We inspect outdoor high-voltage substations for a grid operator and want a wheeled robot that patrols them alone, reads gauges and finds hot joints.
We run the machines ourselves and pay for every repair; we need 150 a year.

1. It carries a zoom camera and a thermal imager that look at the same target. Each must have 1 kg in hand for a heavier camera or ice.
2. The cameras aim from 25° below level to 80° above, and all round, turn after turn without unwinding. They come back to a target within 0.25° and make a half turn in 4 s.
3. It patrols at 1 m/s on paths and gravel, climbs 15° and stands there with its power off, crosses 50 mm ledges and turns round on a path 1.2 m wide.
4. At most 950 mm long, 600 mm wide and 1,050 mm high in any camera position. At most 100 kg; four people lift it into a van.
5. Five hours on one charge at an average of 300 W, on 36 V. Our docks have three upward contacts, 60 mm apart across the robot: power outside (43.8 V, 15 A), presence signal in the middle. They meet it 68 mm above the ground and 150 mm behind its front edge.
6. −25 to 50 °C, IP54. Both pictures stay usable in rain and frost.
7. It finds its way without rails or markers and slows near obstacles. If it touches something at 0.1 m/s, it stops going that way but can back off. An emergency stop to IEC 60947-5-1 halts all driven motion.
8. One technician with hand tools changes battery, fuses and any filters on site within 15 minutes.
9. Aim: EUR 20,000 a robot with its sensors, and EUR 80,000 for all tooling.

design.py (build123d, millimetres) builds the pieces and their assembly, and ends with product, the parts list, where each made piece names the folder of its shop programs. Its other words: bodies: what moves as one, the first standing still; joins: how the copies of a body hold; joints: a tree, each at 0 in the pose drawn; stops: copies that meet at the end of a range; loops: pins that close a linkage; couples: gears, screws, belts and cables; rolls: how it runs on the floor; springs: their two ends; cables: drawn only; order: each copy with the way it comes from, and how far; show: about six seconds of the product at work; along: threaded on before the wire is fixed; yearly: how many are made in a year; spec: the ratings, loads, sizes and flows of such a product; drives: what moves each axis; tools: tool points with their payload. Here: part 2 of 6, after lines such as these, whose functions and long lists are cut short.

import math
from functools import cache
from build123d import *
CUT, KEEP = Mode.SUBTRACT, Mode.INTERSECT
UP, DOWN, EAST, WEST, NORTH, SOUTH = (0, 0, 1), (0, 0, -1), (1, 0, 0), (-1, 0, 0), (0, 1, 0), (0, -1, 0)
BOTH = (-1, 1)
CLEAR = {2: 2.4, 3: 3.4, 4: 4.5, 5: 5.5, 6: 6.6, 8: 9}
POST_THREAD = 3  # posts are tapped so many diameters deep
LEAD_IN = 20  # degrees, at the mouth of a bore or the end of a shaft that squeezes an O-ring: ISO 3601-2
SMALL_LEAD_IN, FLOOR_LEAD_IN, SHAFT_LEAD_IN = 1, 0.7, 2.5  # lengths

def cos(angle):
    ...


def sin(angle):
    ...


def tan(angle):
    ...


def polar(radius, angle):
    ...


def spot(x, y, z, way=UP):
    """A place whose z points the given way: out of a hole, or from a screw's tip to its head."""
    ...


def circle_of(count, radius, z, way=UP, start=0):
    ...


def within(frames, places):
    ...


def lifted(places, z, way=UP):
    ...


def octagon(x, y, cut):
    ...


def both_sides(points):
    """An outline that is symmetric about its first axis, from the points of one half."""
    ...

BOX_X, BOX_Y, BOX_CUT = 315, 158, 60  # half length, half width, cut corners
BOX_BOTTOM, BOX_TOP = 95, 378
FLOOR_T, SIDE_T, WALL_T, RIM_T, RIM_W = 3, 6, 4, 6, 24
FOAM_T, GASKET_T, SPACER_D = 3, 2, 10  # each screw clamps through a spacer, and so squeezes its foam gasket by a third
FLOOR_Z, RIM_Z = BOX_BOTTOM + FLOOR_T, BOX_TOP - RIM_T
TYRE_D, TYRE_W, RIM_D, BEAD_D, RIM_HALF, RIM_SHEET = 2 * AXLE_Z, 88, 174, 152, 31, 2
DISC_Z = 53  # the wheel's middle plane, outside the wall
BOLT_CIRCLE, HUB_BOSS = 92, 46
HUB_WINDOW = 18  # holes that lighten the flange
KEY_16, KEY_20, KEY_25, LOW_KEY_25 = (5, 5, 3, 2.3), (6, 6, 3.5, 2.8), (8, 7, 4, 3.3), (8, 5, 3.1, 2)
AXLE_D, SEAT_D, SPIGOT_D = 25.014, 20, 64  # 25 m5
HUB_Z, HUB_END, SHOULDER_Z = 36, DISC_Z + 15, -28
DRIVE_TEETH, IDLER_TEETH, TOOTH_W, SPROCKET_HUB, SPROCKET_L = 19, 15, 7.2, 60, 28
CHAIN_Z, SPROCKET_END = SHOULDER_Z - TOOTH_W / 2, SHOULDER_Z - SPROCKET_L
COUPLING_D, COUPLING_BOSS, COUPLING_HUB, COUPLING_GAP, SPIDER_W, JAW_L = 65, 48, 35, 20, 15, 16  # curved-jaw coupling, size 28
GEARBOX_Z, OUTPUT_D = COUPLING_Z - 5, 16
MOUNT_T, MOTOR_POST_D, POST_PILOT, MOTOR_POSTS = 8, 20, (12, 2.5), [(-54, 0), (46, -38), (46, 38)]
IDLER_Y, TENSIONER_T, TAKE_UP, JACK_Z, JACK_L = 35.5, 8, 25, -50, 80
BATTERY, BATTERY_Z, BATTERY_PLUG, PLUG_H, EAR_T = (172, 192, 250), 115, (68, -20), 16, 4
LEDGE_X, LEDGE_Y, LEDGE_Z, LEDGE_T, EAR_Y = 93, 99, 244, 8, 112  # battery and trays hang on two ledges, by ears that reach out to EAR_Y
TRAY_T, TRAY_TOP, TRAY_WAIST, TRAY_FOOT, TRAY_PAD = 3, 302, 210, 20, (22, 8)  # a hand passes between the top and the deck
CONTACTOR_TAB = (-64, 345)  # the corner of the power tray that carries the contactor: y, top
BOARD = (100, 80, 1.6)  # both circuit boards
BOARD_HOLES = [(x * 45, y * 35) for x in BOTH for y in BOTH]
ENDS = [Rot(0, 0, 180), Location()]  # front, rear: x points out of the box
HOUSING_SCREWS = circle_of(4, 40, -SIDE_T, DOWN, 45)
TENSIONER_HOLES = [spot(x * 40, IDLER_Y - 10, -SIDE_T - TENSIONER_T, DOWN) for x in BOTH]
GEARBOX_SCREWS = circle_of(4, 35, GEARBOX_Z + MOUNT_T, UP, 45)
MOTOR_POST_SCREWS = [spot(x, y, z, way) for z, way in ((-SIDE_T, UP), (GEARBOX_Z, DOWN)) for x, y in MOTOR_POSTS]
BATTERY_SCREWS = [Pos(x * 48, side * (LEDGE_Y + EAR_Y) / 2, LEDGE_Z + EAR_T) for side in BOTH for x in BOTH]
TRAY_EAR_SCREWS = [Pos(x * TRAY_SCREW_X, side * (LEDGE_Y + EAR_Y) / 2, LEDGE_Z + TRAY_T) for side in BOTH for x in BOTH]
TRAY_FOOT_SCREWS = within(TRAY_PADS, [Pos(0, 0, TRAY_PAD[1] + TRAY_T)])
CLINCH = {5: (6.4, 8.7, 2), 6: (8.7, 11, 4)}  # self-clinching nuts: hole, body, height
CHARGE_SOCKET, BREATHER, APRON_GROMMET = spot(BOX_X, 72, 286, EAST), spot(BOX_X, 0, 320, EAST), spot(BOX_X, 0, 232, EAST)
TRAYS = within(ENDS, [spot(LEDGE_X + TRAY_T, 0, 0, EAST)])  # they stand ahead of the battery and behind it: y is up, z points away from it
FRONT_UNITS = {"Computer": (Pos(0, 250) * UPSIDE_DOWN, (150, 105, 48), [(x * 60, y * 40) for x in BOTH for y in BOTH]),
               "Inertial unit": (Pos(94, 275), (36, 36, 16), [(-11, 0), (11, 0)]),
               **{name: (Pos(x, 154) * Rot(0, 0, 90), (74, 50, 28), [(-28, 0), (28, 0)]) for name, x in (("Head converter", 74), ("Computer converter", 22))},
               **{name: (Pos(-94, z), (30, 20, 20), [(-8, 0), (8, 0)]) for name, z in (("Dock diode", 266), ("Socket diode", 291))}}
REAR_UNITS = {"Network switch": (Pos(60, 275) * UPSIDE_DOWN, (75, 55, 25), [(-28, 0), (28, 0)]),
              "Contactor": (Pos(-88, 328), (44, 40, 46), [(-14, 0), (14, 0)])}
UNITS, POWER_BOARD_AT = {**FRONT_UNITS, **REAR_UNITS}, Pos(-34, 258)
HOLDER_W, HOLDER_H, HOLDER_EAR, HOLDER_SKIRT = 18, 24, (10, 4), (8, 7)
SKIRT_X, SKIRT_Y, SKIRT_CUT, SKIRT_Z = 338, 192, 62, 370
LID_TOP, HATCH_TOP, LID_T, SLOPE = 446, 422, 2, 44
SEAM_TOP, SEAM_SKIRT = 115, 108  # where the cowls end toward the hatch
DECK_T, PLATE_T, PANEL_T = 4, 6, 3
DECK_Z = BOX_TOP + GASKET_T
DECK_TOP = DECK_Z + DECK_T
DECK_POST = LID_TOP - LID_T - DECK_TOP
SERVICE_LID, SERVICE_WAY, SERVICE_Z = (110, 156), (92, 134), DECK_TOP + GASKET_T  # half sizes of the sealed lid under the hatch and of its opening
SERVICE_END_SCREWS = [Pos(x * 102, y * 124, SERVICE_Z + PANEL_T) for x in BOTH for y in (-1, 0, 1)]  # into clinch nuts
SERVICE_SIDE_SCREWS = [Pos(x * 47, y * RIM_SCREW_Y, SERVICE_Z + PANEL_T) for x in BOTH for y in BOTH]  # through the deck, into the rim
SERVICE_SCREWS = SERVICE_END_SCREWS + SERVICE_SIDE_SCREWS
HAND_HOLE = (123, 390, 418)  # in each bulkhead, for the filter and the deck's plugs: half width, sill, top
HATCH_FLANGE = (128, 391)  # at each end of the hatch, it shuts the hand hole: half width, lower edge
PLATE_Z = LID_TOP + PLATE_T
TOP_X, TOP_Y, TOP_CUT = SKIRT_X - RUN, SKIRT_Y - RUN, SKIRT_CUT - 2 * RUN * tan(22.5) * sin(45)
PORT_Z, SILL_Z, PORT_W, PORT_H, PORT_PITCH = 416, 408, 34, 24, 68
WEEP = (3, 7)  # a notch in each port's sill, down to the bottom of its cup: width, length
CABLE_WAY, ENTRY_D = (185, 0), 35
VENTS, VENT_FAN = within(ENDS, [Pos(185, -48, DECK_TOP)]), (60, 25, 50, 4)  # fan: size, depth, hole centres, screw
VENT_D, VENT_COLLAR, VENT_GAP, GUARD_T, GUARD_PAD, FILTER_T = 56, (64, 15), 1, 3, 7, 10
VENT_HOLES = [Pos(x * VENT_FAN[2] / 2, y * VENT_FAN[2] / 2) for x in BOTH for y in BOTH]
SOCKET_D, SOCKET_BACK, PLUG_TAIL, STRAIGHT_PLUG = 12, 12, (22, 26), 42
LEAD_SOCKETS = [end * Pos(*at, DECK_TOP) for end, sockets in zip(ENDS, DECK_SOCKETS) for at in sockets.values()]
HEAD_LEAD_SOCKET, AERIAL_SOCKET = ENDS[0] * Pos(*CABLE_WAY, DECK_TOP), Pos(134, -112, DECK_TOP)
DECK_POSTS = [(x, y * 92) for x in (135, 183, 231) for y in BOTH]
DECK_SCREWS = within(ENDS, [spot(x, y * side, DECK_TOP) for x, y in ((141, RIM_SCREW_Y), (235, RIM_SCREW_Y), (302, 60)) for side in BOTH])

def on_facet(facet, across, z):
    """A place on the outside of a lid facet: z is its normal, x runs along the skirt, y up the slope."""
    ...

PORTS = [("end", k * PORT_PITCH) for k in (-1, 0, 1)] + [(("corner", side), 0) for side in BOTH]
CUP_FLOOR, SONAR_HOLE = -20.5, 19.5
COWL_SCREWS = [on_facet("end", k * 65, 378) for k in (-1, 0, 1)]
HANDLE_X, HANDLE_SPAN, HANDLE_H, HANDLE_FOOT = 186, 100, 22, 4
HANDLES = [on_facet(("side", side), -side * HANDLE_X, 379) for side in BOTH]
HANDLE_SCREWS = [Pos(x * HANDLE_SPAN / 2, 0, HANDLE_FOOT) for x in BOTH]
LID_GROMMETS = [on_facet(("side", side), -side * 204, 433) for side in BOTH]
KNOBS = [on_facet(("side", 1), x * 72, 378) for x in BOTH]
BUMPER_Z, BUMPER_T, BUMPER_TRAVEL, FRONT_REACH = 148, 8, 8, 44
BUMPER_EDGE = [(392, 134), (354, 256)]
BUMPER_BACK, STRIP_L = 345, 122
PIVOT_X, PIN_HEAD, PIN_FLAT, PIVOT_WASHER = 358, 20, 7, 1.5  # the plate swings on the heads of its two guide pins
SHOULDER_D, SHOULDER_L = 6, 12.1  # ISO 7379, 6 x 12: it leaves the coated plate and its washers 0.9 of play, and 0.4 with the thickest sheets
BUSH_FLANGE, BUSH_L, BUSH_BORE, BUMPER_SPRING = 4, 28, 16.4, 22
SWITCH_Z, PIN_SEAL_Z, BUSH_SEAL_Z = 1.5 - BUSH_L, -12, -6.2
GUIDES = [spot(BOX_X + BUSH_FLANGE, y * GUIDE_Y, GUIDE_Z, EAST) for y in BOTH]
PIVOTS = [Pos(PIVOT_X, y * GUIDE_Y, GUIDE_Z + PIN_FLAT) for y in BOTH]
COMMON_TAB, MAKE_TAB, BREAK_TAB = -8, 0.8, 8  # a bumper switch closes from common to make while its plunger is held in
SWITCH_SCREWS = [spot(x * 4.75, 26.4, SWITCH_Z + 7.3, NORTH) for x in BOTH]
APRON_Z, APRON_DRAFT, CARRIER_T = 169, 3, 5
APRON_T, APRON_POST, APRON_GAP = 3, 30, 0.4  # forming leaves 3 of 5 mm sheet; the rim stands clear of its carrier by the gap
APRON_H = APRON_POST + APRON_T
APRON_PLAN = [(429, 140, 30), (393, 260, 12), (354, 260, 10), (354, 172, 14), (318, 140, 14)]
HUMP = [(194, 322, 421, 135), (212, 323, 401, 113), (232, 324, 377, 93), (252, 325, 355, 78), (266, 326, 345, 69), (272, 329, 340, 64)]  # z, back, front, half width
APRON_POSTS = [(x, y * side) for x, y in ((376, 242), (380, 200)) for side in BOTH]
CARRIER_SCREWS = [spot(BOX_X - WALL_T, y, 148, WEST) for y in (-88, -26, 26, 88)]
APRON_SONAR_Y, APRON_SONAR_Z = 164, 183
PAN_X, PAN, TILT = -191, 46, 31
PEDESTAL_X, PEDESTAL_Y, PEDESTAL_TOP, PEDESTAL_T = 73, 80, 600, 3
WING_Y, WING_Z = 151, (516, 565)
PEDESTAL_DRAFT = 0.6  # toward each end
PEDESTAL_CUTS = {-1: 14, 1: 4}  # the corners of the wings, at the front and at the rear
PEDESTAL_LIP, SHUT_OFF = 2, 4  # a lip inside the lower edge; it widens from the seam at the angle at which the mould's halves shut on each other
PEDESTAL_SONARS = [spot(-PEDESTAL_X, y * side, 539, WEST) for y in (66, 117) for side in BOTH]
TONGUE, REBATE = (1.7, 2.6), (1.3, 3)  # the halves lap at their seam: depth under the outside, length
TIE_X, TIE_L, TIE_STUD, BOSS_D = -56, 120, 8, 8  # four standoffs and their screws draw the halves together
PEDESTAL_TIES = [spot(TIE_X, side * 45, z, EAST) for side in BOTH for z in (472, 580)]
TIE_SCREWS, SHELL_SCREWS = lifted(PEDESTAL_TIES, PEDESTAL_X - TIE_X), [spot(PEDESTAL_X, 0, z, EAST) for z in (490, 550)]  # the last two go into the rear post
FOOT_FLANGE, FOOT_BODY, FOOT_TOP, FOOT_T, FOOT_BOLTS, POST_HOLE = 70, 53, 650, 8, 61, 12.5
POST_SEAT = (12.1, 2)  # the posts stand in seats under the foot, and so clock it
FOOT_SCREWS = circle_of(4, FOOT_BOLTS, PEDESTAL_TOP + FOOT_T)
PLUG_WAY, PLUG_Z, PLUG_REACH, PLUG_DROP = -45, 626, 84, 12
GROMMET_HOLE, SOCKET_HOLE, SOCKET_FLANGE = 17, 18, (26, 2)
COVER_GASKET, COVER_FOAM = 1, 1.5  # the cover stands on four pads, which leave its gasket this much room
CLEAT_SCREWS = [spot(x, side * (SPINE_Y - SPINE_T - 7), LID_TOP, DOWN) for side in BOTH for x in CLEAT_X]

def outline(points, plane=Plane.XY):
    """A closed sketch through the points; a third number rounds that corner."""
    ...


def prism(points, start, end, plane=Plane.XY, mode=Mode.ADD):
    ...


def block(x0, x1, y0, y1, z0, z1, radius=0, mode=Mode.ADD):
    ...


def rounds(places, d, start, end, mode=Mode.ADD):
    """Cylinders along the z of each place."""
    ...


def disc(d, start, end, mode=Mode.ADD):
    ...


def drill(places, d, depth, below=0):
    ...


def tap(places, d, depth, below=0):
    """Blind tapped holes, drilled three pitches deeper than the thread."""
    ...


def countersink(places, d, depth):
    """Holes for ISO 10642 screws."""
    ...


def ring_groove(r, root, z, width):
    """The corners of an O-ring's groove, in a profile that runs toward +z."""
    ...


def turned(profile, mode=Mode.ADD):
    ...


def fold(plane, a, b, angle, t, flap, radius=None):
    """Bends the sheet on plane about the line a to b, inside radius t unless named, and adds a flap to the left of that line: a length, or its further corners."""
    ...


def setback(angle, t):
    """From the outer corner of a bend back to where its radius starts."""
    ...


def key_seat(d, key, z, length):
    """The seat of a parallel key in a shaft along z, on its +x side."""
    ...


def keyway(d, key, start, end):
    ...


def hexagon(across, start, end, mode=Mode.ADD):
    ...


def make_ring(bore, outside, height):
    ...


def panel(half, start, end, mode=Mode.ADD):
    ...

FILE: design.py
def rim_ring(start, end, d):
    prism(octagon(BOX_X, BOX_Y, BOX_CUT), start, end)
    prism([(x, y, 10) for x, y in octagon(BOX_X - RIM_W, BOX_Y - RIM_W, BOX_CUT - 14)], start, end, mode=CUT)
    drill(DECK_SCREWS + SERVICE_SIDE_SCREWS, d, 20)


def make_rim_frame():
    with BuildPart() as frame:
        rim_ring(RIM_Z, BOX_TOP, 5)
    return frame.part


def make_rim_gasket():
    with BuildPart() as gasket:
        rim_ring(BOX_TOP, BOX_TOP + FOAM_T, SPACER_D + 0.2)
    return gasket.part


# ---------------------------------------------------------------- axles and wheels: z points out of the wall
AXLE_HOUSING = [(26, -21, 0.5), (SPIGOT_D / 2, -21, 1), *ring_groove(SPIGOT_D / 2, SPIGOT_D / 2 - 1.4, -SIDE_T / 2, 2.5), (SPIGOT_D / 2, 0), (48, 0, 0.5), (48, 12, 1),
                (32, 12), (32, 35, 2), (16, 35, 0.3), (16, 33), (20, 33), (20, 25, 0.5), (26, 25), (26, -16.05), (27.5, -16.05), (27.5, -18.2), (26, -18.2)]
HUB = [(SEAT_D / 2, HUB_Z, 0.3), (17, HUB_Z, 0.5), (17, DISC_Z - 10), (56, DISC_Z - 10, 1), (56, DISC_Z - RIM_SHEET, 1), (HUB_BOSS / 2 - 0.15, DISC_Z - RIM_SHEET),
       (HUB_BOSS / 2 - 0.15, HUB_END, 1.5), (SEAT_D / 2, HUB_END, 0.3)]
HUB_KEY, SPROCKET_KEY, COUPLING_KEY = (HUB_Z + 14, 25), (SHOULDER_Z - SPROCKET_L / 2, 25), (SPROCKET_END - 18, 32)  # middle, length
WHEEL_BOLTS = circle_of(6, BOLT_CIRCLE / 2, DISC_Z + RIM_SHEET)
RIM_FORM = [(0, 0), (60, 0, 5), (68, 11, 6), (BEAD_D / 2 - RIM_SHEET, 14, 4), (BEAD_D / 2 - RIM_SHEET, RIM_HALF - RIM_SHEET - 2.5, 5), (RIM_D / 2, RIM_HALF - RIM_SHEET)]


def axle_profile(inner_end):
    seat, r = SEAT_D / 2 - 0.01, AXLE_D / 2
    return [(0, inner_end), (seat, inner_end, 1), (seat, SHOULDER_Z), (r, SHOULDER_Z, 1), (r, -1), (15.5, -1), (15.5, 10), (r, 10), (r, HUB_Z, 1), (seat, HUB_Z),
            (seat, HUB_END - 3.5, 0.4), (4.9, HUB_END - 3.5), (4.9, HUB_END + 0.5), (6, HUB_END + 0.5), (6, HUB_END + 21, 1), (0, HUB_END + 21)]


DRIVE_AXLE, IDLE_AXLE = axle_profile(SPROCKET_END - COUPLING_HUB - 1), axle_profile(SPROCKET_END)


def make_drive_axle():
    with BuildPart() as axle:
        turned(DRIVE_AXLE)
        for key in (HUB_KEY, SPROCKET_KEY, COUPLING_KEY):
            key_seat(SEAT_D, KEY_20, *key)
    return axle.part


def make_idle_axle():
    with BuildPart() as axle:
        turned(IDLE_AXLE)
        for key in (HUB_KEY, SPROCKET_KEY):
            key_seat(SEAT_D, KEY_20, *key)
    return axle.part


def make_axle_housing():
    with BuildPart() as housing:
        turned(AXLE_HOUSING)
        drill(HOUSING_SCREWS, 6, 12, SIDE_T)
    return housing.part


def make_wheel_hub():
    with BuildPart() as hub:
        turned(HUB)
        keyway(SEAT_D, KEY_20, HUB_Z, HUB_END)
        drill(WHEEL_BOLTS, 8, 20)
        drill(circle_of(6, 38, DISC_Z, UP, 30), HUB_WINDOW, 12)
    return hub.part


def rim_line():
    """The dished side of a rim half, from the axis out to the flange."""
    with BuildLine() as line:
        Polyline(*[p[:2] for p in RIM_FORM])
    wire = line.wire()
    for x, y, radius in RIM_FORM[1:-1]:
        wire = wire.fillet_2d(radius, [wire.vertices().sort_by_distance((x, y, 0))[0]])
    return wire


def make_rim_half():
    with BuildPart() as rim:
        with BuildSketch(Plane.XZ):
            make_face(rim_line().offset_2d(RIM_SHEET, side=Side.RIGHT).edges())
        revolve(axis=Axis.Z)
        disc(HUB_BOSS, -RIM_SHEET, 0, CUT)
        drill(circle_of(6, BOLT_CIRCLE / 2, 0), CLEAR[8], RIM_SHEET)
    return rim.part


def make_tyre():
    big, half, bead = TYRE_D / 2, TYRE_W / 2, BEAD_D / 2
    side = [(bead - 1.7, 22), (bead + 4.5, 26.9), (RIM_D / 2 + 0.6, 29), (96, half - 5, 12), (116, half + 2.5, 40), (139, half - 6, 18), (big - 3.5, 21, 22), (big + 0.2, 0, 30)]
    with BuildPart() as tyre:  # its beads grip the rim; it is filled with foam and has no valve
        revolve(outline(both_sides(side), Plane.XZ), Axis.Z)
        for z, floor in ((6, 149), (16, 147), (25, 142), (33, 136)):  # tread ribs
            for way in BOTH:
                turned([(floor, way * z - 1.3), (big + 2, way * z - 1.3), (big + 2, way * z + 1.3), (floor, way * z + 1.3)], CUT)
    return tyre.part


def jaws(angles, start, end, mode=Mode.ADD):
    for angle in angles:  # flat flanks
        prism([polar(r, angle + way * 12) for r, way in ((15, -1), (36, -1), (36, 1), (15, 1))], start, end, mode=mode)


def make_coupling_hub(bore, key, set_screw):
    with BuildPart() as hub:
        disc(COUPLING_BOSS, 0, COUPLING_HUB)
        disc(COUPLING_D, COUPLING_HUB - 7, COUPLING_HUB)
        jaws([22.5 + 90 * k for k in range(4)], COUPLING_HUB, COUPLING_HUB + JAW_L)
        add(make_ring(bore, COUPLING_D, COUPLING_HUB + COUPLING_GAP), mode=KEEP)
        keyway(bore, key, 0, COUPLING_HUB)
        drill([set_screw], 6, COUPLING_BOSS / 2)
    return hub.part


def make_coupling_spider():
    with BuildPart() as spider:
        add(make_ring(22, COUPLING_D - 1, SPIDER_W))
        jaws([22.5 + 45 * k for k in range(8)], 0, SPIDER_W, CUT)
        rounds(circle_of(4, 26, SPIDER_W / 2), 4, -COUPLING_GAP / 2, COUPLING_GAP / 2)  # pips, which keep the hubs apart
    return spider.part


def make_drive_motor():
    """Right-angle gearbox with the servo motor, its brake and its encoder standing on it; z = 0 is the 60 mm flange."""
    upright = Plane((0, 0, -61), x_dir=EAST, z_dir=NORTH)
    with BuildPart() as motor:
        block(-31, 31, -31, 31, -12, 0, 4)
        disc(50, 0, 3)
        disc(60, -30, -12)
        block(-31, 31, -31, 45, -92, -30, 4)
        prism(octagon(30, 30, 6), 45, 160, upright)
        rounds([upright.location], 54, 160, 185)
        block(-10, 10, 125, 155, -104, -91)
        disc(16.4, -20, 3, CUT)
        drill(circle_of(4, 35, 0, UP, 45), 5, 10)
    return motor.part


def make_drive_output():
    with BuildPart() as output:
        turned([(0, -19.8), (OUTPUT_D / 2, -19.8), (OUTPUT_D / 2, 34, 0.8), (0, 34)])
        block(0, OUTPUT_D / 2 + 2, -2.5, 2.5, 5, 33)
    return output.part


# Each gearmotor hangs on its own axle housing: a ring on the housing's spigot, three posts with pilots, and a plate on the gearbox's pilot keep the two shafts in line
MOUNT_PLAN, MOUNT_BORES = both_sides([(58, 50, 12), (-30, 50, 14), (-65, 9, 10)]), (SPIGOT_D + 0.04, 50.04)
MOTOR_POST_L = -SIDE_T - GEARBOX_Z - 2 * (MOUNT_T - POST_PILOT[1])
MOTOR_POST = [(0, 0), (POST_PILOT[0] / 2 - 0.015, 0, 0.3), (POST_PILOT[0] / 2 - 0.015, POST_PILOT[1]), (MOTOR_POST_D / 2, POST_PILOT[1], 0.3)]
MOTOR_POST += [(r, MOTOR_POST_L - z, *edge) for r, z, *edge in MOTOR_POST[::-1]]


def mount_plate(z, bore, posts, screws, d):
    with BuildPart() as plate:
        prism(MOUNT_PLAN, z, z + MOUNT_T)
        disc(bore, z, z + MOUNT_T, CUT)
        countersink(posts, 8, MOUNT_T)
        drill(posts, POST_PILOT[0], MOUNT_T)
        rounds(screws, CLEAR[d], -MOUNT_T, MOUNT_T, CUT)
    return plate.part


def make_mount_ring():
    return mount_plate(-SIDE_T - MOUNT_T, MOUNT_BORES[0], MOTOR_POST_SCREWS[:3], HOUSING_SCREWS, 6)


def make_gearbox_plate():
    return mount_plate(GEARBOX_Z, MOUNT_BORES[1], MOTOR_POST_SCREWS[3:], GEARBOX_SCREWS, 5)


def make_motor_post():
    with BuildPart() as part:
        turned(MOTOR_POST)
        tap([Pos(0, 0, MOTOR_POST_L), spot(0, 0, 0, DOWN)], 8, POST_THREAD * 8)
    return part.part


def make_tensioner_plate():
    """With its two screws eased, the jack screw in the ledge pushes the idler down until the chain's lower run gives 4 mm."""
    with BuildPart() as plate:
        with BuildSketch(Plane.XY.offset(-SIDE_T - TENSIONER_T)):
            with Locations((0, IDLER_Y)):
                RectangleRounded(102, 52, 8)
                Circle(4, mode=CUT)
                with GridLocations(0, 52, 1, 2):
                    RectangleRounded(58, 26, 6, mode=CUT)
            with Locations(*[(p.position.X, IDLER_Y) for p in TENSIONER_HOLES]):
                SlotCenterToCenter(TAKE_UP + 5, CLEAR[6], rotation=90, mode=CUT)
        extrude(amount=TENSIONER_T)
    return plate.part


IDLER_Z, STUD_FOOT, STUD_D = CHAIN_Z - 5, -SIDE_T - TENSIONER_T, 12
TENSIONER_STUD = [(0, JACK_Z - 6), (STUD_D / 2, JACK_Z - 6, 0.5), *ring_groove(STUD_D / 2, 5.75, IDLER_Z - 0.6, 1.1), (STUD_D / 2, IDLER_Z + 10), (8.5, IDLER_Z + 10), (8.5, STUD_FOOT, 0.5),
                  (3, STUD_FOOT), (3, STUD_FOOT + 2), (4, STUD_FOOT + 2), (4, -6.1, 0.6), (0, -6.1)]


def make_tensioner_stud():
    with BuildPart() as stud:
        turned(TENSIONER_STUD)
        drill([spot(0, 8.5, STUD_FOOT - 6, NORTH)], 4.5, 17)  # for a tommy bar
    return stud.part


# ---------------------------------------------------------------- battery and electronics
def post_profile(d, length):
    return [(0, 0), (d / 2, 0, 0.5), (d / 2, length, 0.5), (0, length)]


def post(d, length, thread):
    with BuildPart() as part:
        turned(post_profile(d, length))
        tap([Pos(0, 0, length), spot(0, 0, 0, DOWN)], thread, POST_THREAD * thread)
    return part.part


DECK_POST_SIZE, PEDESTAL_POST_SIZE = (14, DECK_POST, 5), (12, PEDESTAL_TOP + POST_SEAT[1] - PLATE_Z, 6)  # diameter, length, thread


def make_deck_post():
    return post(*DECK_POST_SIZE)


def make_pedestal_post():
    """All four have the cross holes: a pin in them holds the post while its screw is tightened."""
    with BuildPart() as part:
        add(post(*PEDESTAL_POST_SIZE))
        drill([Pos(-FOOT_BOLTS, 0, -PLATE_Z) * screw for screw in SHELL_SCREWS], 4, 20)
    return part.part


def make_battery():
    """Two hands lift it out through the service opening; its bevelled foot leads it in between the ledges, on which it rests before a screw is in."""
    length, width, height = BATTERY
    top = BATTERY_Z + height
    with BuildPart() as battery:
        block(-length / 2, length / 2, -width / 2, width / 2, BATTERY_Z, top, 8)
        chamfer(battery.edges().group_by(Axis.Z)[0], 6)
        for x in [screw.position.X for screw in BATTERY_SCREWS[:2]]:
            block(x - 11, x + 11, -EAR_Y, EAR_Y, LEDGE_Z, LEDGE_Z + EAR_T, 4)
        for y in (-72, 48):  # carrying straps
            prism([(-60, top), (-42, top + 14), (32, top + 14), (50, top), (44, top), (31, top + 11), (-41, top + 11), (-54, top)], y, y + 24, Plane.XZ)
        drill(BATTERY_SCREWS, CLEAR[5], EAR_T)
    return battery.part


def make_battery_plug():
    (x, y), top = BATTERY_PLUG, BATTERY_Z + BATTERY[2]
    with BuildPart() as plug:
        block(x - 10, x + 10, y - 20, y + 20, top, top + PLUG_H, 3)
    return plug.part


def upright_tray(k, units, stem):
    """It stands on a foot that starts at y = stem, and hangs on the ledges by two ears.
    With the battery out, a hand reaches over its top to every plug; unplugged, it follows through the service opening."""
    sheet, half, t = Plane.YZ.offset(LEDGE_X), BATTERY[1] / 2, TRAY_T
    low, arm = FLOOR_Z + TRAY_PAD[1] + 2 * t, LEDGE_Z + 2 * t
    waist = [(-half, TRAY_WAIST, 5), (stem, TRAY_WAIST, 5)] if stem > -half else []
    corner = [(CONTACTOR_TAB[0], TRAY_TOP, 6), (*CONTACTOR_TAB, 6), (-EAR_Y, CONTACTOR_TAB[1], 6)] if k else [(-EAR_Y, TRAY_TOP, 6)]
    with BuildPart() as part:
        prism([(stem, low), (half, low), (half, arm + t), (LEDGE_Y, arm + t), (LEDGE_Y, arm), (EAR_Y, arm), (EAR_Y, TRAY_TOP, 6), *corner,
               (-EAR_Y, arm), (-LEDGE_Y, arm), (-LEDGE_Y, arm + t), (-half, arm + t), *waist], 0, t, sheet)
        for left, right, z in ((stem, half, low), (LEDGE_Y, EAR_Y, arm), (-EAR_Y, -LEDGE_Y, arm)):
            fold(sheet, (right, z), (left, z), -90, t, TRAY_FOOT)
        drill(within([ENDS[k]], TRAY_EAR_SCREWS + TRAY_FOOT_SCREWS), CLEAR[5], t)
        drill([TRAYS[1] * place * Pos(x, y) for place, _, holes in units.values() for x, y in holes], CLEAR[4], t)
        if k:
            drill([TRAYS[1] * POWER_BOARD_AT * Pos(x, y) for x, y in BOARD_HOLES], CLEAR[3], t)
    return part.part


def make_computer_tray():
    return upright_tray(0, FRONT_UNITS, -BATTERY[1] / 2)


def make_power_tray():
    return upright_tray(1, REAR_UNITS, 0)


def make_unit(size, holes, fins=0, sockets=0, studs=0, rows=1):
    """A bought unit in a metal case: M4 holes in its base, fins or terminal studs on top, sockets in its -y side."""
    length, width, height = size
    with BuildPart() as unit:
        block(-length / 2, length / 2, -width / 2, width / 2, 0, height, 2)
        drill([spot(x, y, 0, DOWN) for x, y in holes], 4, 8)
        if fins:
            with Locations((0, 0, height)):
                with GridLocations(length / (fins + 1), 0, fins, 1):
                    Box(0.55 * length / (fins + 1), width, 12, mode=CUT)
        if sockets:
            with Locations(spot(0, -width / 2, 0.55 * height - 2, SOUTH)):
                with GridLocations(length / (sockets + 0.5), 18, sockets, rows):
                    Box(min(13, 0.75 * length / (sockets + 0.5)), 7, 8, mode=CUT)
        if studs:
            rounds([Pos(x * length / 4, 0, 0) for x in BOTH], 6, height, height + studs)
    return unit.part


def make_holder(length):
    """A bought unit on the shelf: two screw ears, a cover on top, and its terminals in a shroud that passes down through the shelf."""
    (ear, thick), (skirt, drop) = HOLDER_EAR, HOLDER_SKIRT
    with BuildPart() as holder:
        block(-length / 2 - ear, length / 2 + ear, -HOLDER_W / 2, HOLDER_W / 2, 0, thick, 4)
        block(-length / 2, length / 2, -HOLDER_W / 2, HOLDER_W / 2, thick, HOLDER_H, 2)
        block(2 - length / 2, length / 2 - 2, -skirt / 2, skirt / 2, -drop, 0, 2)
        drill([Pos(way * (length + ear) / 2, 0, thick) for way in BOTH], CLEAR[4], thick)
    return holder.part


def make_board():
    with BuildPart() as board:
        block(-BOARD[0] / 2, BOARD[0] / 2, -BOARD[1] / 2, BOARD[1] / 2, 0, BOARD[2])
        drill([Pos(x, y, BOARD[2]) for x, y in BOARD_HOLES], 3.2, BOARD[2])
    return board.part


def make_power_board():
    return make_board()


def make_head_board():
    return make_board()


BLOCK_SEAL_Z, STUD_SEAL_Z = 1.4, -12
CONTACT_BLOCK = [(3.1, SMALL_LEAD_IN - 16), (3.1 + SMALL_LEAD_IN * tan(LEAD_IN), -16), (18, -16, 3), (18, 0), (7, 0),
                 *ring_groove(7, 6.35, BLOCK_SEAL_Z, 1.4), (7, FLOOR_T - 0.1, 0.3), (3.1, FLOOR_T - 0.1)]
CONTACT_WASHER = [(3.1, FLOOR_T), (11, FLOOR_T), (11, FLOOR_T + 4, 0.5), (3.1, FLOOR_T + 4)]
CONTACT = [(0, -27), (8, -27, 3), (8, -16), (3, -16), *ring_groove(3, 2.3, STUD_SEAL_Z, 1.4), (3, 21, 0.6), (0, 21)]


@cache
def lathe_piece(*profile):
    with BuildPart() as piece:
        turned(list(profile))
    return piece.part


def make_contact_block():
    return lathe_piece(*CONTACT_BLOCK)


def make_contact_washer():
    return lathe_piece(*CONTACT_WASHER)


def make_charge_contact():
    return lathe_piece(*CONTACT)


def make_contact_lug():
    with BuildPart() as lug:
        disc(12, 0, 1)
        block(0, 12, -2.5, 2.5, 0, 1)
        rounds([spot(0, 0, 2.5, EAST)], 5.6, 11, 20)
        disc(6.4, 0, 1, CUT)
    return lug.part


def make_stop_button():
    return lathe_piece((0, -13), (11, -13), (11, 0), (14.75, 0), (14.75, 11, 1), (0, 11))


def make_stop_contacts():
    with BuildPart() as contacts:
        block(-14, 14, -14, 14, -19, -13, 2)
        for side in BOTH:
            block(*sorted((side * 0.2, side * 10)), -19, 19, -47, -19)
    return contacts.part


def make_stop_head():
    with BuildPart() as head:
        revolve(outline([(0, 11), (9, 11), (9, 20), (20, 20, 1.5), (20, 36, 8), (0, 39)], Plane.XZ), Axis.Z)
    return head.part


def make_power_button():
    return lathe_piece((0, -28), (15, -28), (15, 0), (21, 0), (21, 5, 2), (17, 5), (17, 2), (0, 2))


def make_power_cap():
    return lathe_piece((0, 2), (16.5, 2), (16.5, 9, 2), (0, 9))


def make_charge_socket():
    return lathe_piece((0, -22), (10, -22), (10, 0), (17, 0), (17, 4), (15, 4), (15, 18, 2), (0, 18))


def make_breather():
    return lathe_piece((0, -11), (6, -11), (6, 0), (8.5, 0), (8.5, 7, 1.5), (0, 7))


def make_drain():
    """It ends flush with the floor, so that no water stands round it."""
    with BuildPart() as drain:
        hexagon(17, 0, 6)
        disc(12, -FLOOR_T, 0)
        disc(7, -FLOOR_T, 4, CUT)
    return drain.part


# ---------------------------------------------------------------- lid
def under_lid(skirt, z):
    """How far out the lid's inside lies at the height z."""
    return skirt - LID_T / sin(SLOPE) - (z - SKIRT_Z) / tan(SLOPE)


def make_deck():
    """It shuts the box, and has a flap for the cowl screws at each end and one for knobs and handles at each side.
    Water runs off its four open corners, outside the walls."""
    t, base, half, flap = DECK_T, Plane.XY.offset(DECK_Z), BOX_Y - BOX_CUT, HANDLE_X + HANDLE_SPAN / 2 + 12
    end, side = (under_lid(skirt, DECK_TOP) - setback(SLOPE, t) for skirt in (SKIRT_X, SKIRT_Y))
    quarter = [(end, half), (BOX_X - BOX_CUT, BOX_Y), (flap, BOX_Y), (flap, side)]
    with BuildPart() as deck:
        prism(both_sides(quarter + [(-x, y) for x, y in quarter[::-1]]), 0, t, base)
        for way in BOTH:
            fold(base, (way * end, way * half), (way * end, -way * half), -SLOPE, t, 15)
            fold(base, (-way * flap, way * side), (way * flap, way * side), -SLOPE, t, 18)
        panel(SERVICE_WAY, DECK_Z, DECK_TOP, CUT)
        drill(DECK_SCREWS + within(ENDS, [Pos(x, y, DECK_TOP) for x, y in DECK_POSTS]), CLEAR[5], t)
        drill(SERVICE_END_SCREWS, CLINCH[5][0], t, PANEL_T + GASKET_T)
        drill(SERVICE_SIDE_SCREWS, CLEAR[5], t, PANEL_T + GASKET_T)
        drill([*LEAD_SOCKETS, HEAD_LEAD_SOCKET, AERIAL_SOCKET], SOCKET_D, t)
        drill(within(ENDS, COWL_SCREWS), 4, t, LID_T)
        drill(within(ENDS, KNOBS), CLINCH[6][0], t, LID_T)
        drill(within(within(ENDS, HANDLES), HANDLE_SCREWS), CLINCH[5][0], t, HANDLE_FOOT + LID_T)
        drill(VENTS, VENT_D, t)
        drill(within(VENTS, VENT_HOLES), CLEAR[5], t)
    return deck.part


def make_bulkhead():
    """It stands on the deck and shuts the cowl's end above the hatch."""
    top = LID_TOP - LID_T - 0.5
    edge = under_lid(SKIRT_Y, top) - 1.5
    half = [(DECK_TOP, BOX_Y), (top - (BOX_Y - edge) * tan(SLOPE), BOX_Y), (top, edge)]
    with BuildPart() as bulkhead:
        prism([(y, z) for z, y in both_sides(half)], SEAM_TOP, SEAM_TOP + PANEL_T, Plane.YZ)
        prism([(y, z, 6) for z, y in both_sides([(z, HAND_HOLE[0]) for z in HAND_HOLE[1:]])], SEAM_TOP, SEAM_TOP + PANEL_T, Plane.YZ, CUT)
    return bulkhead.part


def make_service_lid():
    with BuildPart() as lid:
        panel(SERVICE_LID, SERVICE_Z, SERVICE_Z + PANEL_T)
        drill(SERVICE_SCREWS, CLEAR[5], PANEL_T)
    return lid.part


def make_service_gasket():
    with BuildPart() as gasket:
        panel(SERVICE_LID, DECK_TOP, DECK_TOP + FOAM_T)
        panel(SERVICE_WAY, DECK_TOP, DECK_TOP + FOAM_T, CUT)
        drill(SERVICE_SCREWS, SPACER_D + 0.2, 20)
    return gasket.part


def vent_frame(size, thick, hole):
    with BuildPart() as frame:
        block(-size / 2, size / 2, -size / 2, size / 2, 0, thick, 5)
        disc(VENT_D, 0, thick, CUT)
        rounds(VENT_HOLES, hole, 0, thick, CUT)
    return frame.part


def make_vent_collar():
    """Welded to the deck all round, it keeps the filter's joint clear of water. The fan hangs under the deck: the front one blows in, the rear one out."""
    return vent_frame(*VENT_COLLAR, VENT_FAN[3])


def make_vent_gasket():
    return vent_frame(VENT_COLLAR[0], COVER_FOAM, GUARD_PAD + 0.2)


def make_vent_filter():
    """The guard stands on four pads, which leave its gasket two thirds of its thickness."""
    size = VENT_COLLAR[0]
    with BuildPart() as guard:
        add(vent_frame(size, GUARD_T, CLEAR[4]))
        with BuildSketch(Plane.XY.offset(GUARD_T)):
            Rectangle(size - 4, 2)
            Rectangle(2, size - 4)
        extrude(amount=-2)
        rounds(VENT_HOLES, GUARD_PAD, -VENT_GAP, 0)
        countersink(lifted(VENT_HOLES, GUARD_T), 4, GUARD_T + VENT_GAP)
    return guard.part


def make_filter_cover():
    """It clips onto the guard, and comes out with its mat through the bulkhead once the hatch is off."""
    half = VENT_COLLAR[0] / 2
    with BuildPart() as cover:  # grille, clips and mat are drawn as one
        block(-half - 1.5, half + 1.5, -half - 1.5, half + 1.5, 0, FILTER_T, 6.5)
        block(-half, half, -half, half, 0, GUARD_T, 5, CUT)
        with BuildSketch(Plane.XY.offset(FILTER_T)):
            with GridLocations(14, 14, 4, 4):
                Rectangle(12, 12)
        extrude(amount=-2, mode=CUT)
    return cover.part


def make_deck_socket():
    with BuildPart() as socket:  # its O-ring lies in a groove under the hexagon
        hexagon(16, 0, 4)
        disc(SOCKET_D, -SOCKET_BACK, 6)
    return socket.part

def make_angled_plug():
    reach, height = PLUG_TAIL
    with BuildPart() as plug:
        turned([(0, 6), (7.5, 6, 0.5), (7.5, 18, 0.5), (6, 18), (6, height + 6, 2), (0, height + 6)])
        rounds([spot(0, 0, height, EAST)], 7, 0, reach)
    return plug.part


def make_straight_plug():
    return lathe_piece((0, 6), (7.5, 6, 0.5), (7.5, 18, 0.5), (6.5, 18), (6.5, STRAIGHT_PLUG - 10), (5, STRAIGHT_PLUG), (0, STRAIGHT_PLUG))


def make_cowl():
    """Five facets folded down from the top. It sheds the rain; the deck under it is what seals the box."""
    # The hair gaps of the mitres are shut from inside with seam sealer, which is not drawn
    t, base, back = LID_T, Plane.XY.offset(LID_TOP - LID_T), setback(SLOPE, LID_T)
    x, y, cut = TOP_X - back, TOP_Y - back, TOP_CUT - 2 * back * tan(22.5) * sin(45)
    corners = [(SEAM_TOP, y), (x - cut, y), (x, y - cut), (x, cut - y), (x - cut, -y), (SEAM_TOP, -y)]
    length, relief = (LID_TOP - SKIRT_Z) / sin(SLOPE) - back, 0.6
    spread = lambda down: relief + back * tan(22.5) + (back + down) * cos(SLOPE) * tan(22.5) - 0.7
    with BuildPart() as cowl:
        prism(corners, 0, t, base)
        for k, (a, b) in enumerate(zip(corners, corners[1:])):
            way = (Vector(b) - Vector(a)).normalized()
            a, b = Vector(a) + way * relief * (k > 0), Vector(b) - way * relief * (k < 4)
            width = (b - a).length
            far = [(width + spread(4), 4), (width + spread(length), length)] if k < 4 else [(width + SEAM_TOP - SEAM_SKIRT, length)]
            near = [(-spread(length), length), (-spread(4), 4)] if k > 0 else [(SEAM_SKIRT - SEAM_TOP, length)]
            fold(base, a, b, -SLOPE, t, far + near)
        for facet, across in PORTS:
            with BuildSketch(Plane(on_facet(facet, across, SILL_Z))) as port:
                with BuildLine():
                    Line((-PORT_W / 2, 0), (PORT_W / 2, 0))
                    ThreePointArc((PORT_W / 2, 0), (0, PORT_H), (-PORT_W / 2, 0))
                make_face()
                fillet(port.vertices(), 3)
                SlotOverall(2 * WEEP[1], WEEP[0], rotation=90)
            extrude(amount=-t, mode=CUT)
        drill(COWL_SCREWS, CLEAR[4], t)
        drill(within(HANDLES, HANDLE_SCREWS), CLEAR[5], t, HANDLE_FOOT)
        drill(LID_GROMMETS, 12, t)
        drill([Pos(x, y, LID_TOP) for x, y in DECK_POSTS], CLEAR[5], t)
        drill([Pos(*CABLE_WAY, LID_TOP)], ENTRY_D + 7, t)
    return cowl.part


def make_hatch():
    base, back = Plane.XY.offset(HATCH_TOP - LID_T), setback(SLOPE, LID_T)
    taper = (SEAM_TOP - SEAM_SKIRT) * (HATCH_TOP - SKIRT_Z) / (LID_TOP - SKIRT_Z)
    x, y = SEAM_SKIRT + taper - 1, SKIRT_Y - (HATCH_TOP - SKIRT_Z) / tan(SLOPE) - back
    length = (HATCH_TOP - SKIRT_Z) / sin(SLOPE) - back
    (half, low), bend = HATCH_FLANGE, SEAM_TOP - 2 - 2 * LID_T
    quarter = [(bend, half), (bend - 1, half), (bend - 1, half + LID_T), (x, half + LID_T), (x, y)]
    with BuildPart() as hatch:
        prism(both_sides(quarter + [(-u, v) for u, v in quarter[::-1]]), 0, LID_T, base)
        for side in BOTH:
            fold(base, (side * bend, side * half), (side * bend, -side * half), -90, LID_T, HATCH_TOP - 2 * LID_T - low)
            fold(base, (-side * x, side * y), (side * x, side * y), -SLOPE, LID_T, [(2 * x - taper, length), (taper, length)])
        drill(within(ENDS, KNOBS), CLEAR[6], LID_T)
    return hatch.part


CUP_T, CUP_MOUTH = 2.5, Plane((0, 0, -LID_T / sin(SLOPE)), z_dir=(0, cos(SLOPE), sin(SLOPE)))


def cup_solid(wall):
    """The room in a cup, or with a wall its outside; it widens by one degree."""
    with BuildPart() as solid:
        for z in (-wall, 50):
            with BuildSketch(Plane.XY.offset(CUP_FLOOR + z)):
                Ellipse(19.2 + wall + z * tan(1), 13.5 + wall + z * tan(1))
        loft(ruled=True)
        fillet(solid.faces().sort_by(Axis.Z)[0].edges(), 1 + wall)
    return solid.part


def make_sonar_cup():
    """Its rim is bonded to the cowl all round, so rain leaves by the notch in the port's sill, outside."""
    with BuildPart() as cup:  # z looks out through the port, y is up
        add(cup_solid(CUP_T))
        add(cup_solid(0), mode=CUT)
        disc(SONAR_HOLE, CUP_FLOOR - CUP_T, CUP_FLOOR, CUT)
        split(bisect_by=CUP_MOUTH, keep=Keep.BOTTOM)
    return cup.part


def make_sonar_body():
    return lathe_piece((0, -16), (9.5, -16, 1), (9.5, 0), (12, 0), (12, 2.5, 1), (8, 2.5), (8, -1), (0, -1))


def make_sonar_face():
    return lathe_piece((0, -1), (8, -1), (8, 2.3), (0, 2.3))


def make_handle():
    half = HANDLE_SPAN / 2
    side = [(HANDLE_H, half - 16, 20), (HANDLE_FOOT, half - 6, 1), (HANDLE_FOOT, half + 7), (0, half + 7), (0, half - 12), (HANDLE_H - 6, half - 21, 13)]
    with BuildPart() as handle:
        prism([(x, z, *radius) for z, x, *radius in both_sides(side)], -7, 7, Plane.XZ)
        block(-half - 7, half + 7, -7, 7, 0, HANDLE_H, 6, KEEP)
        drill(HANDLE_SCREWS, CLEAR[5], HANDLE_FOOT)
    return handle.part


def make_knob():
    with BuildPart() as knob:
        with BuildSketch(Plane.XY.offset(10)):
            Circle(16)
            with PolarLocations(19.5, 7):
                Circle(6, mode=CUT)
        extrude(amount=11)
        turned([(0, 0), (16, 0), (16, 21, 3), (0, 21)], KEEP)
        disc(12, 0, 10)
        disc(6, -12, 0)
    return knob.part


def foot_plate(places, d):
    with BuildPart() as plate:
        x = TOP_X + 4
        prism(both_sides([(x, TOP_Y - TOP_CUT - 4), (TOP_X - TOP_CUT, TOP_Y), (SEAM_TOP, TOP_Y)]), LID_TOP, PLATE_Z)
        countersink([Pos(x, y, PLATE_Z) for x, y in DECK_POSTS], 5, PLATE_T)
        drill([Pos(*CABLE_WAY, PLATE_Z)], ENTRY_D, PLATE_T)
        countersink(places, d, PLATE_T)
    return plate.part


PEDESTAL_POST_SCREWS = [Pos(-PAN_X, 0, 0) * p for p in circle_of(4, FOOT_BOLTS, LID_TOP, DOWN)]


def make_pedestal_plate():
    return foot_plate(PEDESTAL_POST_SCREWS, 6)


def make_mast_plate():
    return foot_plate(CLEAT_SCREWS, 6)


# ---------------------------------------------------------------- bumpers and apron
GUIDE_BUSH = [(5, -BUSH_L, 0.3), (8, -BUSH_L, 1), *ring_groove(8, 7, BUSH_SEAL_Z, 2), (8, -BUSH_FLANGE), (12, -BUSH_FLANGE), (12, 0, 0.5),
              (5 + SMALL_LEAD_IN * tan(LEAD_IN), 0), (5, -SMALL_LEAD_IN)]


def guide_pin_profile(reach):
    end = PIVOT_X + 12 - BOX_X - BUSH_FLANGE + reach
    return [(0, -BUSH_L), (4.9, -BUSH_L, 0.5), *ring_groove(4.9, 3.75, PIN_SEAL_Z, 2), (4.9, BUMPER_TRAVEL),
            (6.2, BUMPER_TRAVEL), (6.2, BUMPER_SPRING), (PIN_HEAD / 2, BUMPER_SPRING), (PIN_HEAD / 2, end, 0.5), (0, end)]


PIN_SEAT = 26  # length of the flat under the plate


def guide_pin(reach):
    profile = guide_pin_profile(reach)
    end = profile[-1][1]
    with BuildPart() as pin:
        turned(profile)
        block(-PIN_HEAD, PIN_HEAD, PIN_FLAT, PIN_HEAD, end - PIN_SEAT, end, mode=CUT)
        drill([spot(0, PIN_FLAT, end - 12, NORTH)], 5, PIN_HEAD)
        tap([spot(0, 0, -BUSH_L, DOWN)], 5, 10)
    return pin.part


def make_front_guide_pin():
    return guide_pin(FRONT_REACH)


def make_rear_guide_pin():
    return guide_pin(0)


def make_guide_bush():
    return lathe_piece(*GUIDE_BUSH)


BUMPER_COIL, MOUNT_COIL = (1.6, 16.2), (1.2, 9.5)  # wire, outer diameter


def coil(wire, outer, length):
    return make_ring(outer - 2 * wire, outer, length)


def make_bumper_spring():
    return coil(*BUMPER_COIL, BUMPER_SPRING)


def make_switch_flag():
    with BuildPart() as flag:
        prism([(-9, -9, 4), (9, -9, 4), (9, 27, 4), (-9, 27, 4)], -BUSH_L - 2, -BUSH_L)
        disc(CLEAR[5], -BUSH_L - 2, -BUSH_L, CUT)
    return flag.part


def make_switch_bracket():
    base = Plane.XY.offset(-BUSH_FLANGE - WALL_T - 2)
    with BuildPart() as bracket:
        prism([(-14, -14, 5), (14, -14, 5), (14, 16), (-14, 16)], 0, 2, base)
        fold(base, (-14, 16), (14, 16), -90, 2, 12)
        disc(BUSH_BORE, -20, 0, CUT)
        drill(SWITCH_SCREWS, 2, 2, 6.4)
    return bracket.part


def make_bumper_switch():
    with BuildPart() as switch:
        block(-9.9, 9.9, 20, 26.4, SWITCH_Z, SWITCH_Z + 10.2)
        rounds([Pos(-2.5, 23.2, 0)], 2, -BUSH_L, SWITCH_Z)  # the flag holds the plunger 2 in until the bumper is pushed; it is drawn there, as one with the case
        for x in (COMMON_TAB, MAKE_TAB, BREAK_TAB):
            block(x - 0.25, x + 0.25, 21.6, 24.8, SWITCH_Z + 10.2, SWITCH_Z + 15.8)
        drill(SWITCH_SCREWS, 2.35, 6.4)
    return switch.part


def make_bumper_plate():
    """A round hole on one pin and a slot on the other let it swing: hit at a corner, it pushes in the nearer pin alone."""
    with BuildPart() as plate:
        prism(both_sides([BUMPER_EDGE[0], (*BUMPER_EDGE[1], 3), (330, 256, 6), (330, 205, 20), (BUMPER_BACK, 170, 20)]), BUMPER_Z, BUMPER_Z + BUMPER_T)
        rounds(PIVOTS[:1], SHOULDER_D + 0.2, 0, SHOULDER_L, CUT)
        rounds([Pos(x, side * y, BUMPER_Z) for side in BOTH for x, y in ((341, 214), (338, 238))], 6, 0, BUMPER_T, CUT)
        with BuildSketch(Plane(PIVOTS[1])):
            SlotOverall(SHOULDER_D + 3, SHOULDER_D + 0.3, rotation=90)
        extrude(amount=SHOULDER_L, mode=CUT)
    return plate.part


def make_pivot_washer():
    return make_ring(SHOULDER_D + 0.3, PIN_HEAD, PIVOT_WASHER)


STRIP = [(-10, -10, 1), (8, -10, 4), (8, 10, 4), (-10, 10, 1), (-10, BUMPER_T / 2), (0, BUMPER_T / 2), (0, -BUMPER_T / 2), (-10, -BUMPER_T / 2)]
SWEEP = math.degrees(math.atan2(BUMPER_EDGE[0][0] - BUMPER_EDGE[1][0], BUMPER_EDGE[1][1] - BUMPER_EDGE[0][1]))
STRIPS = [place for side in BOTH for place in (
    Pos(BUMPER_EDGE[0][0], side * (BUMPER_EDGE[0][1] / 2 - 1), BUMPER_Z + BUMPER_T / 2),
    Pos(BUMPER_EDGE[0][0], side * BUMPER_EDGE[0][1], BUMPER_Z + BUMPER_T / 2) * Rot(0, 0, side * SWEEP) * Pos(0, side * (STRIP_L / 2 + 3), 0))]


def make_bumper_strip():
    with BuildPart() as strip:
        prism(STRIP, -STRIP_L / 2, STRIP_L / 2, Plane.XZ)
    return strip.part


def inset_plan(points, by):
    """A counter-clockwise outline with rounded corners, drawn further in."""
    moved = []
    for a, b, c in zip(points[-1:] + points[:-1], points, points[1:] + points[:1]):
        u, v = (Vector(b[:2]) - Vector(a[:2])).normalized(), (Vector(c[:2]) - Vector(b[:2])).normalized()
        corner = Vector(b[:2]) + Vector(UP).cross(u + v) * by / (1 + u.dot(v))
        moved.append((corner.X, corner.Y, b[2] - math.copysign(1, u.cross(v).Z) * by))
    return moved


def hump_section(k, wall):
    """A level section of the hump, drawn in by the wall square to its flanks."""
    def reaches(z, back, front, half):
        corner = lambda x, radius: (x + half) * sin(45) - radius * tan(22.5)
        return z, -back, front, half, corner(-back, 4.5), corner(front, 0.45 * (front - back))

    below, row, above = (reaches(*HUMP[n]) for n in (max(k - 1, 0), k, min(k + 1, len(HUMP) - 1)))
    drop, slopes = wall * (row == above), [(b - a) / (above[0] - below[0]) for a, b in zip(above[1:], below[1:])]
    back, front, half, *corners = (reach - wall * math.hypot(1, slope) + drop * slope for reach, slope in zip(row[1:], slopes))
    radii = [max(((x + half) * sin(45) - corner) / tan(22.5), 0.5) for x, corner in zip((back, front), corners)]
    return outline(both_sides([(front, half, radii[1]), (-back, half, radii[0])]), Plane.XY.offset(row[0] - drop))


def apron_solid(wall):
    """The apron's outside, or with a wall the room inside it."""
    plan, top = both_sides(APRON_PLAN), APRON_Z + APRON_H
    edge = [(APRON_Z + APRON_GAP, wall), (top - 6, wall + (APRON_H - 6) * tan(APRON_DRAFT)), (top - 3 - wall / 2, 2.3 + 0.87 * wall), (top - 0.8 - 0.87 * wall, 4.4 + wall / 2), (top - wall, 7.4)]
    with BuildPart() as apron:
        loft([outline(inset_plan(plan, by), Plane.XY.offset(z)) for z, by in edge], ruled=True)
        loft([hump_section(k, wall) for k in range(len(HUMP))], ruled=True)
        if not wall:
            fillet(apron.faces().sort_by(Axis.Z)[-1].edges(), APRON_T)
    return apron.part


def apron_sonar(side):
    (x0, y0, _), (x1, y1, _) = APRON_PLAN[:2]
    sweep = math.degrees(math.atan2(x0 - x1, y1 - y0))
    foot = Pos(x0 - (APRON_SONAR_Y - y0) * tan(sweep), side * APRON_SONAR_Y, APRON_Z) * Rot(0, 0, side * sweep)
    return foot * Rot(0, -APRON_DRAFT, 0) * spot(0, 0, APRON_SONAR_Z - APRON_Z, EAST)


APRON_SONARS = [apron_sonar(side) for side in BOTH]


def make_apron():
    with BuildPart() as apron:
        add(apron_solid(0))
        add(apron_solid(APRON_T), mode=CUT)
        drill(APRON_SONARS, SONAR_HOLE, 8, -1)
        drill([Pos(x, y, APRON_Z + APRON_H) for x, y in APRON_POSTS], 5.5, APRON_T)
        drill([APRON_GROMMET * Rot(180, 0, 0)], 12, 15, 3)
    return apron.part


def make_apron_carrier():
    base, bend = Plane.XY.offset(APRON_Z - CARRIER_T), BOX_X + 2.5 * CARRIER_T
    with BuildPart() as carrier:
        prism(both_sides([*APRON_PLAN, (318, 100), (bend + 3, 100), (bend + 3, 95), (bend, 95)]), 0, CARRIER_T, base)
        fold(base, (bend, -95), (bend, 95), -90, CARRIER_T, 42, 1.5 * CARRIER_T)
        rounds(GUIDES, 26, -BUSH_FLANGE, CARRIER_T - BUSH_FLANGE, CUT)
        for side in BOTH:  # windows for weight and melt water
            block(345, 412, *sorted((side * 12, side * 80)), APRON_Z - CARRIER_T, APRON_Z, 12, CUT)
        drill(CARRIER_SCREWS, 5, CARRIER_T, WALL_T)
        countersink([spot(x, y, APRON_Z - CARRIER_T, DOWN) for x, y in APRON_POSTS], 4, CARRIER_T)
    return carrier.part


# ---------------------------------------------------------------- pedestal and head foot: about the pan axis
def pedestal_section(x, wall, floor=False):
    """The cross-shaped outline at x from the seam, drawn in by the wall; without a floor it runs out below."""
    inset, (low, high) = wall + abs(x) * tan(PEDESTAL_DRAFT), WING_Z
    y, wing, round_out, round_in = PEDESTAL_Y - inset, WING_Y - inset, 1.6 if floor else 4.5 - wall, 1 + wall
    bottom = (PLATE_Z + inset, y, round_out) if floor else (PLATE_Z + inset - 2 * wall, y)
    half = [bottom, (low + inset, y, round_in), (low + inset, wing, round_out), (high - inset, wing, round_out), (high - inset, y, round_in), (PEDESTAL_TOP - inset, y, round_out)]
    return outline([(p[1], p[0], *p[2:]) for p in both_sides(half)], Plane.YZ.offset(x))


def wing_corners(way, wall):
    cut, end = PEDESTAL_CUTS[way] - 0.6 * wall, PEDESTAL_X - wall
    for side in BOTH:
        prism([(way * (end - cut - 2), side * (WING_Y - wall + 2)), (way * (end + 2), side * (WING_Y - wall + 2)), (way * (end + 2), side * (WING_Y - wall - cut - 2))], PLATE_Z, PEDESTAL_TOP, mode=CUT)


def pedestal_solid(way):
    """The outside of the front half (way -1) or the rear half (way 1) of the cross-shaped shell."""
    with BuildPart() as solid:
        loft([pedestal_section(0, 0), pedestal_section(way * PEDESTAL_X, 0)], ruled=True)
        fillet([edge for edge in solid.edges().group_by(Axis.X)[0 if way < 0 else -1] if edge.center().Z > PLATE_Z + 5], 2.5)
        wing_corners(way, 0)
    return solid.part


def pedestal_room(way):
    """The room inside a half; its corners are rounded with half the wall."""
    with BuildPart() as room:
        loft([pedestal_section(x, PEDESTAL_T, True) for x in (0, way * (PEDESTAL_X - PEDESTAL_T))], ruled=True)
        wing_corners(way, PEDESTAL_T)
        fillet(room.faces().filter_by(lambda face: way * face.normal_at().X > 0.5).edges(), PEDESTAL_T / 2)
    return room.part


def pedestal_window(way):
    """The opening in the underside of a half, within its lip."""
    end, y = (size - PEDESTAL_T - PEDESTAL_LIP for size in (PEDESTAL_X, PEDESTAL_Y))
    return both_sides([(0, y), (way * end, y - end * tan(SHUT_OFF), 5)])


def pedestal_bosses(way, places, top):
    """They stand on the end wall, and reach to x = top."""
    height = PEDESTAL_X - PEDESTAL_T - abs(top)
    with Locations(*[spot(top + way * height / 2, p.position.Y, p.position.Z, (-way, 0, 0)) for p in places]):
        Cone(BOSS_D / 2 + height * tan(1), BOSS_D / 2, height)


def pedestal_moulding(way):
    """The front half's tongue goes into the rear half's rebate on a bead of sealant. The lower edge stands just clear of the plate, and lets damp out."""
    with BuildPart() as shell:
        add(pedestal_solid(way))
        add(pedestal_room(way), mode=CUT)
        prism(pedestal_window(way), LID_TOP, PLATE_Z + 2 * PEDESTAL_T, mode=CUT)
        if way < 0:
            extrude(pedestal_section(0, TONGUE[0]), amount=TONGUE[1], dir=EAST)
            extrude(pedestal_section(0, PEDESTAL_T), amount=TONGUE[1], dir=EAST, mode=CUT)
            block(0, TONGUE[1], -WING_Y, WING_Y, LID_TOP, PLATE_Z + 1, mode=CUT)
            for side in BOTH:
                block(0, TONGUE[1], side * FOOT_BOLTS - POST_HOLE / 2, side * FOOT_BOLTS + POST_HOLE / 2, PEDESTAL_TOP - 2 * PEDESTAL_T, PEDESTAL_TOP, mode=CUT)
            pedestal_bosses(way, PEDESTAL_TIES, TIE_X)
            drill(PEDESTAL_TIES, 3.3, TIE_STUD + 5)
            drill(PEDESTAL_SONARS, SONAR_HOLE, PEDESTAL_T)
        else:
            extrude(pedestal_section(0, REBATE[0]), amount=REBATE[1], dir=EAST, mode=CUT)
            pedestal_bosses(way, PEDESTAL_TIES, TIE_X + TIE_L)
            pedestal_bosses(way, SHELL_SCREWS, FOOT_BOLTS + PEDESTAL_POST_SIZE[0] / 2)
            drill(TIE_SCREWS + SHELL_SCREWS, CLEAR[4], 10)
        drill(FOOT_SCREWS[1::2], POST_HOLE, 2 * PEDESTAL_T, FOOT_T)
    return shell.part


def pedestal_half(way):
    with BuildPart() as shell:
        add(pedestal_moulding(way))
        drill(FOOT_SCREWS[::2], POST_HOLE, 2 * PEDESTAL_T, FOOT_T)
        if way < 0:
            drill(PEDESTAL_TIES, 4, TIE_STUD + 2)
        else:
            drill([Pos(*polar(PLUG_REACH, PLUG_WAY), PEDESTAL_TOP)], GROMMET_HOLE, 2 * PEDESTAL_T)
    return shell.part


def make_pedestal_front():
    return pedestal_half(-1)


def make_pedestal_rear():
    return pedestal_half(1)
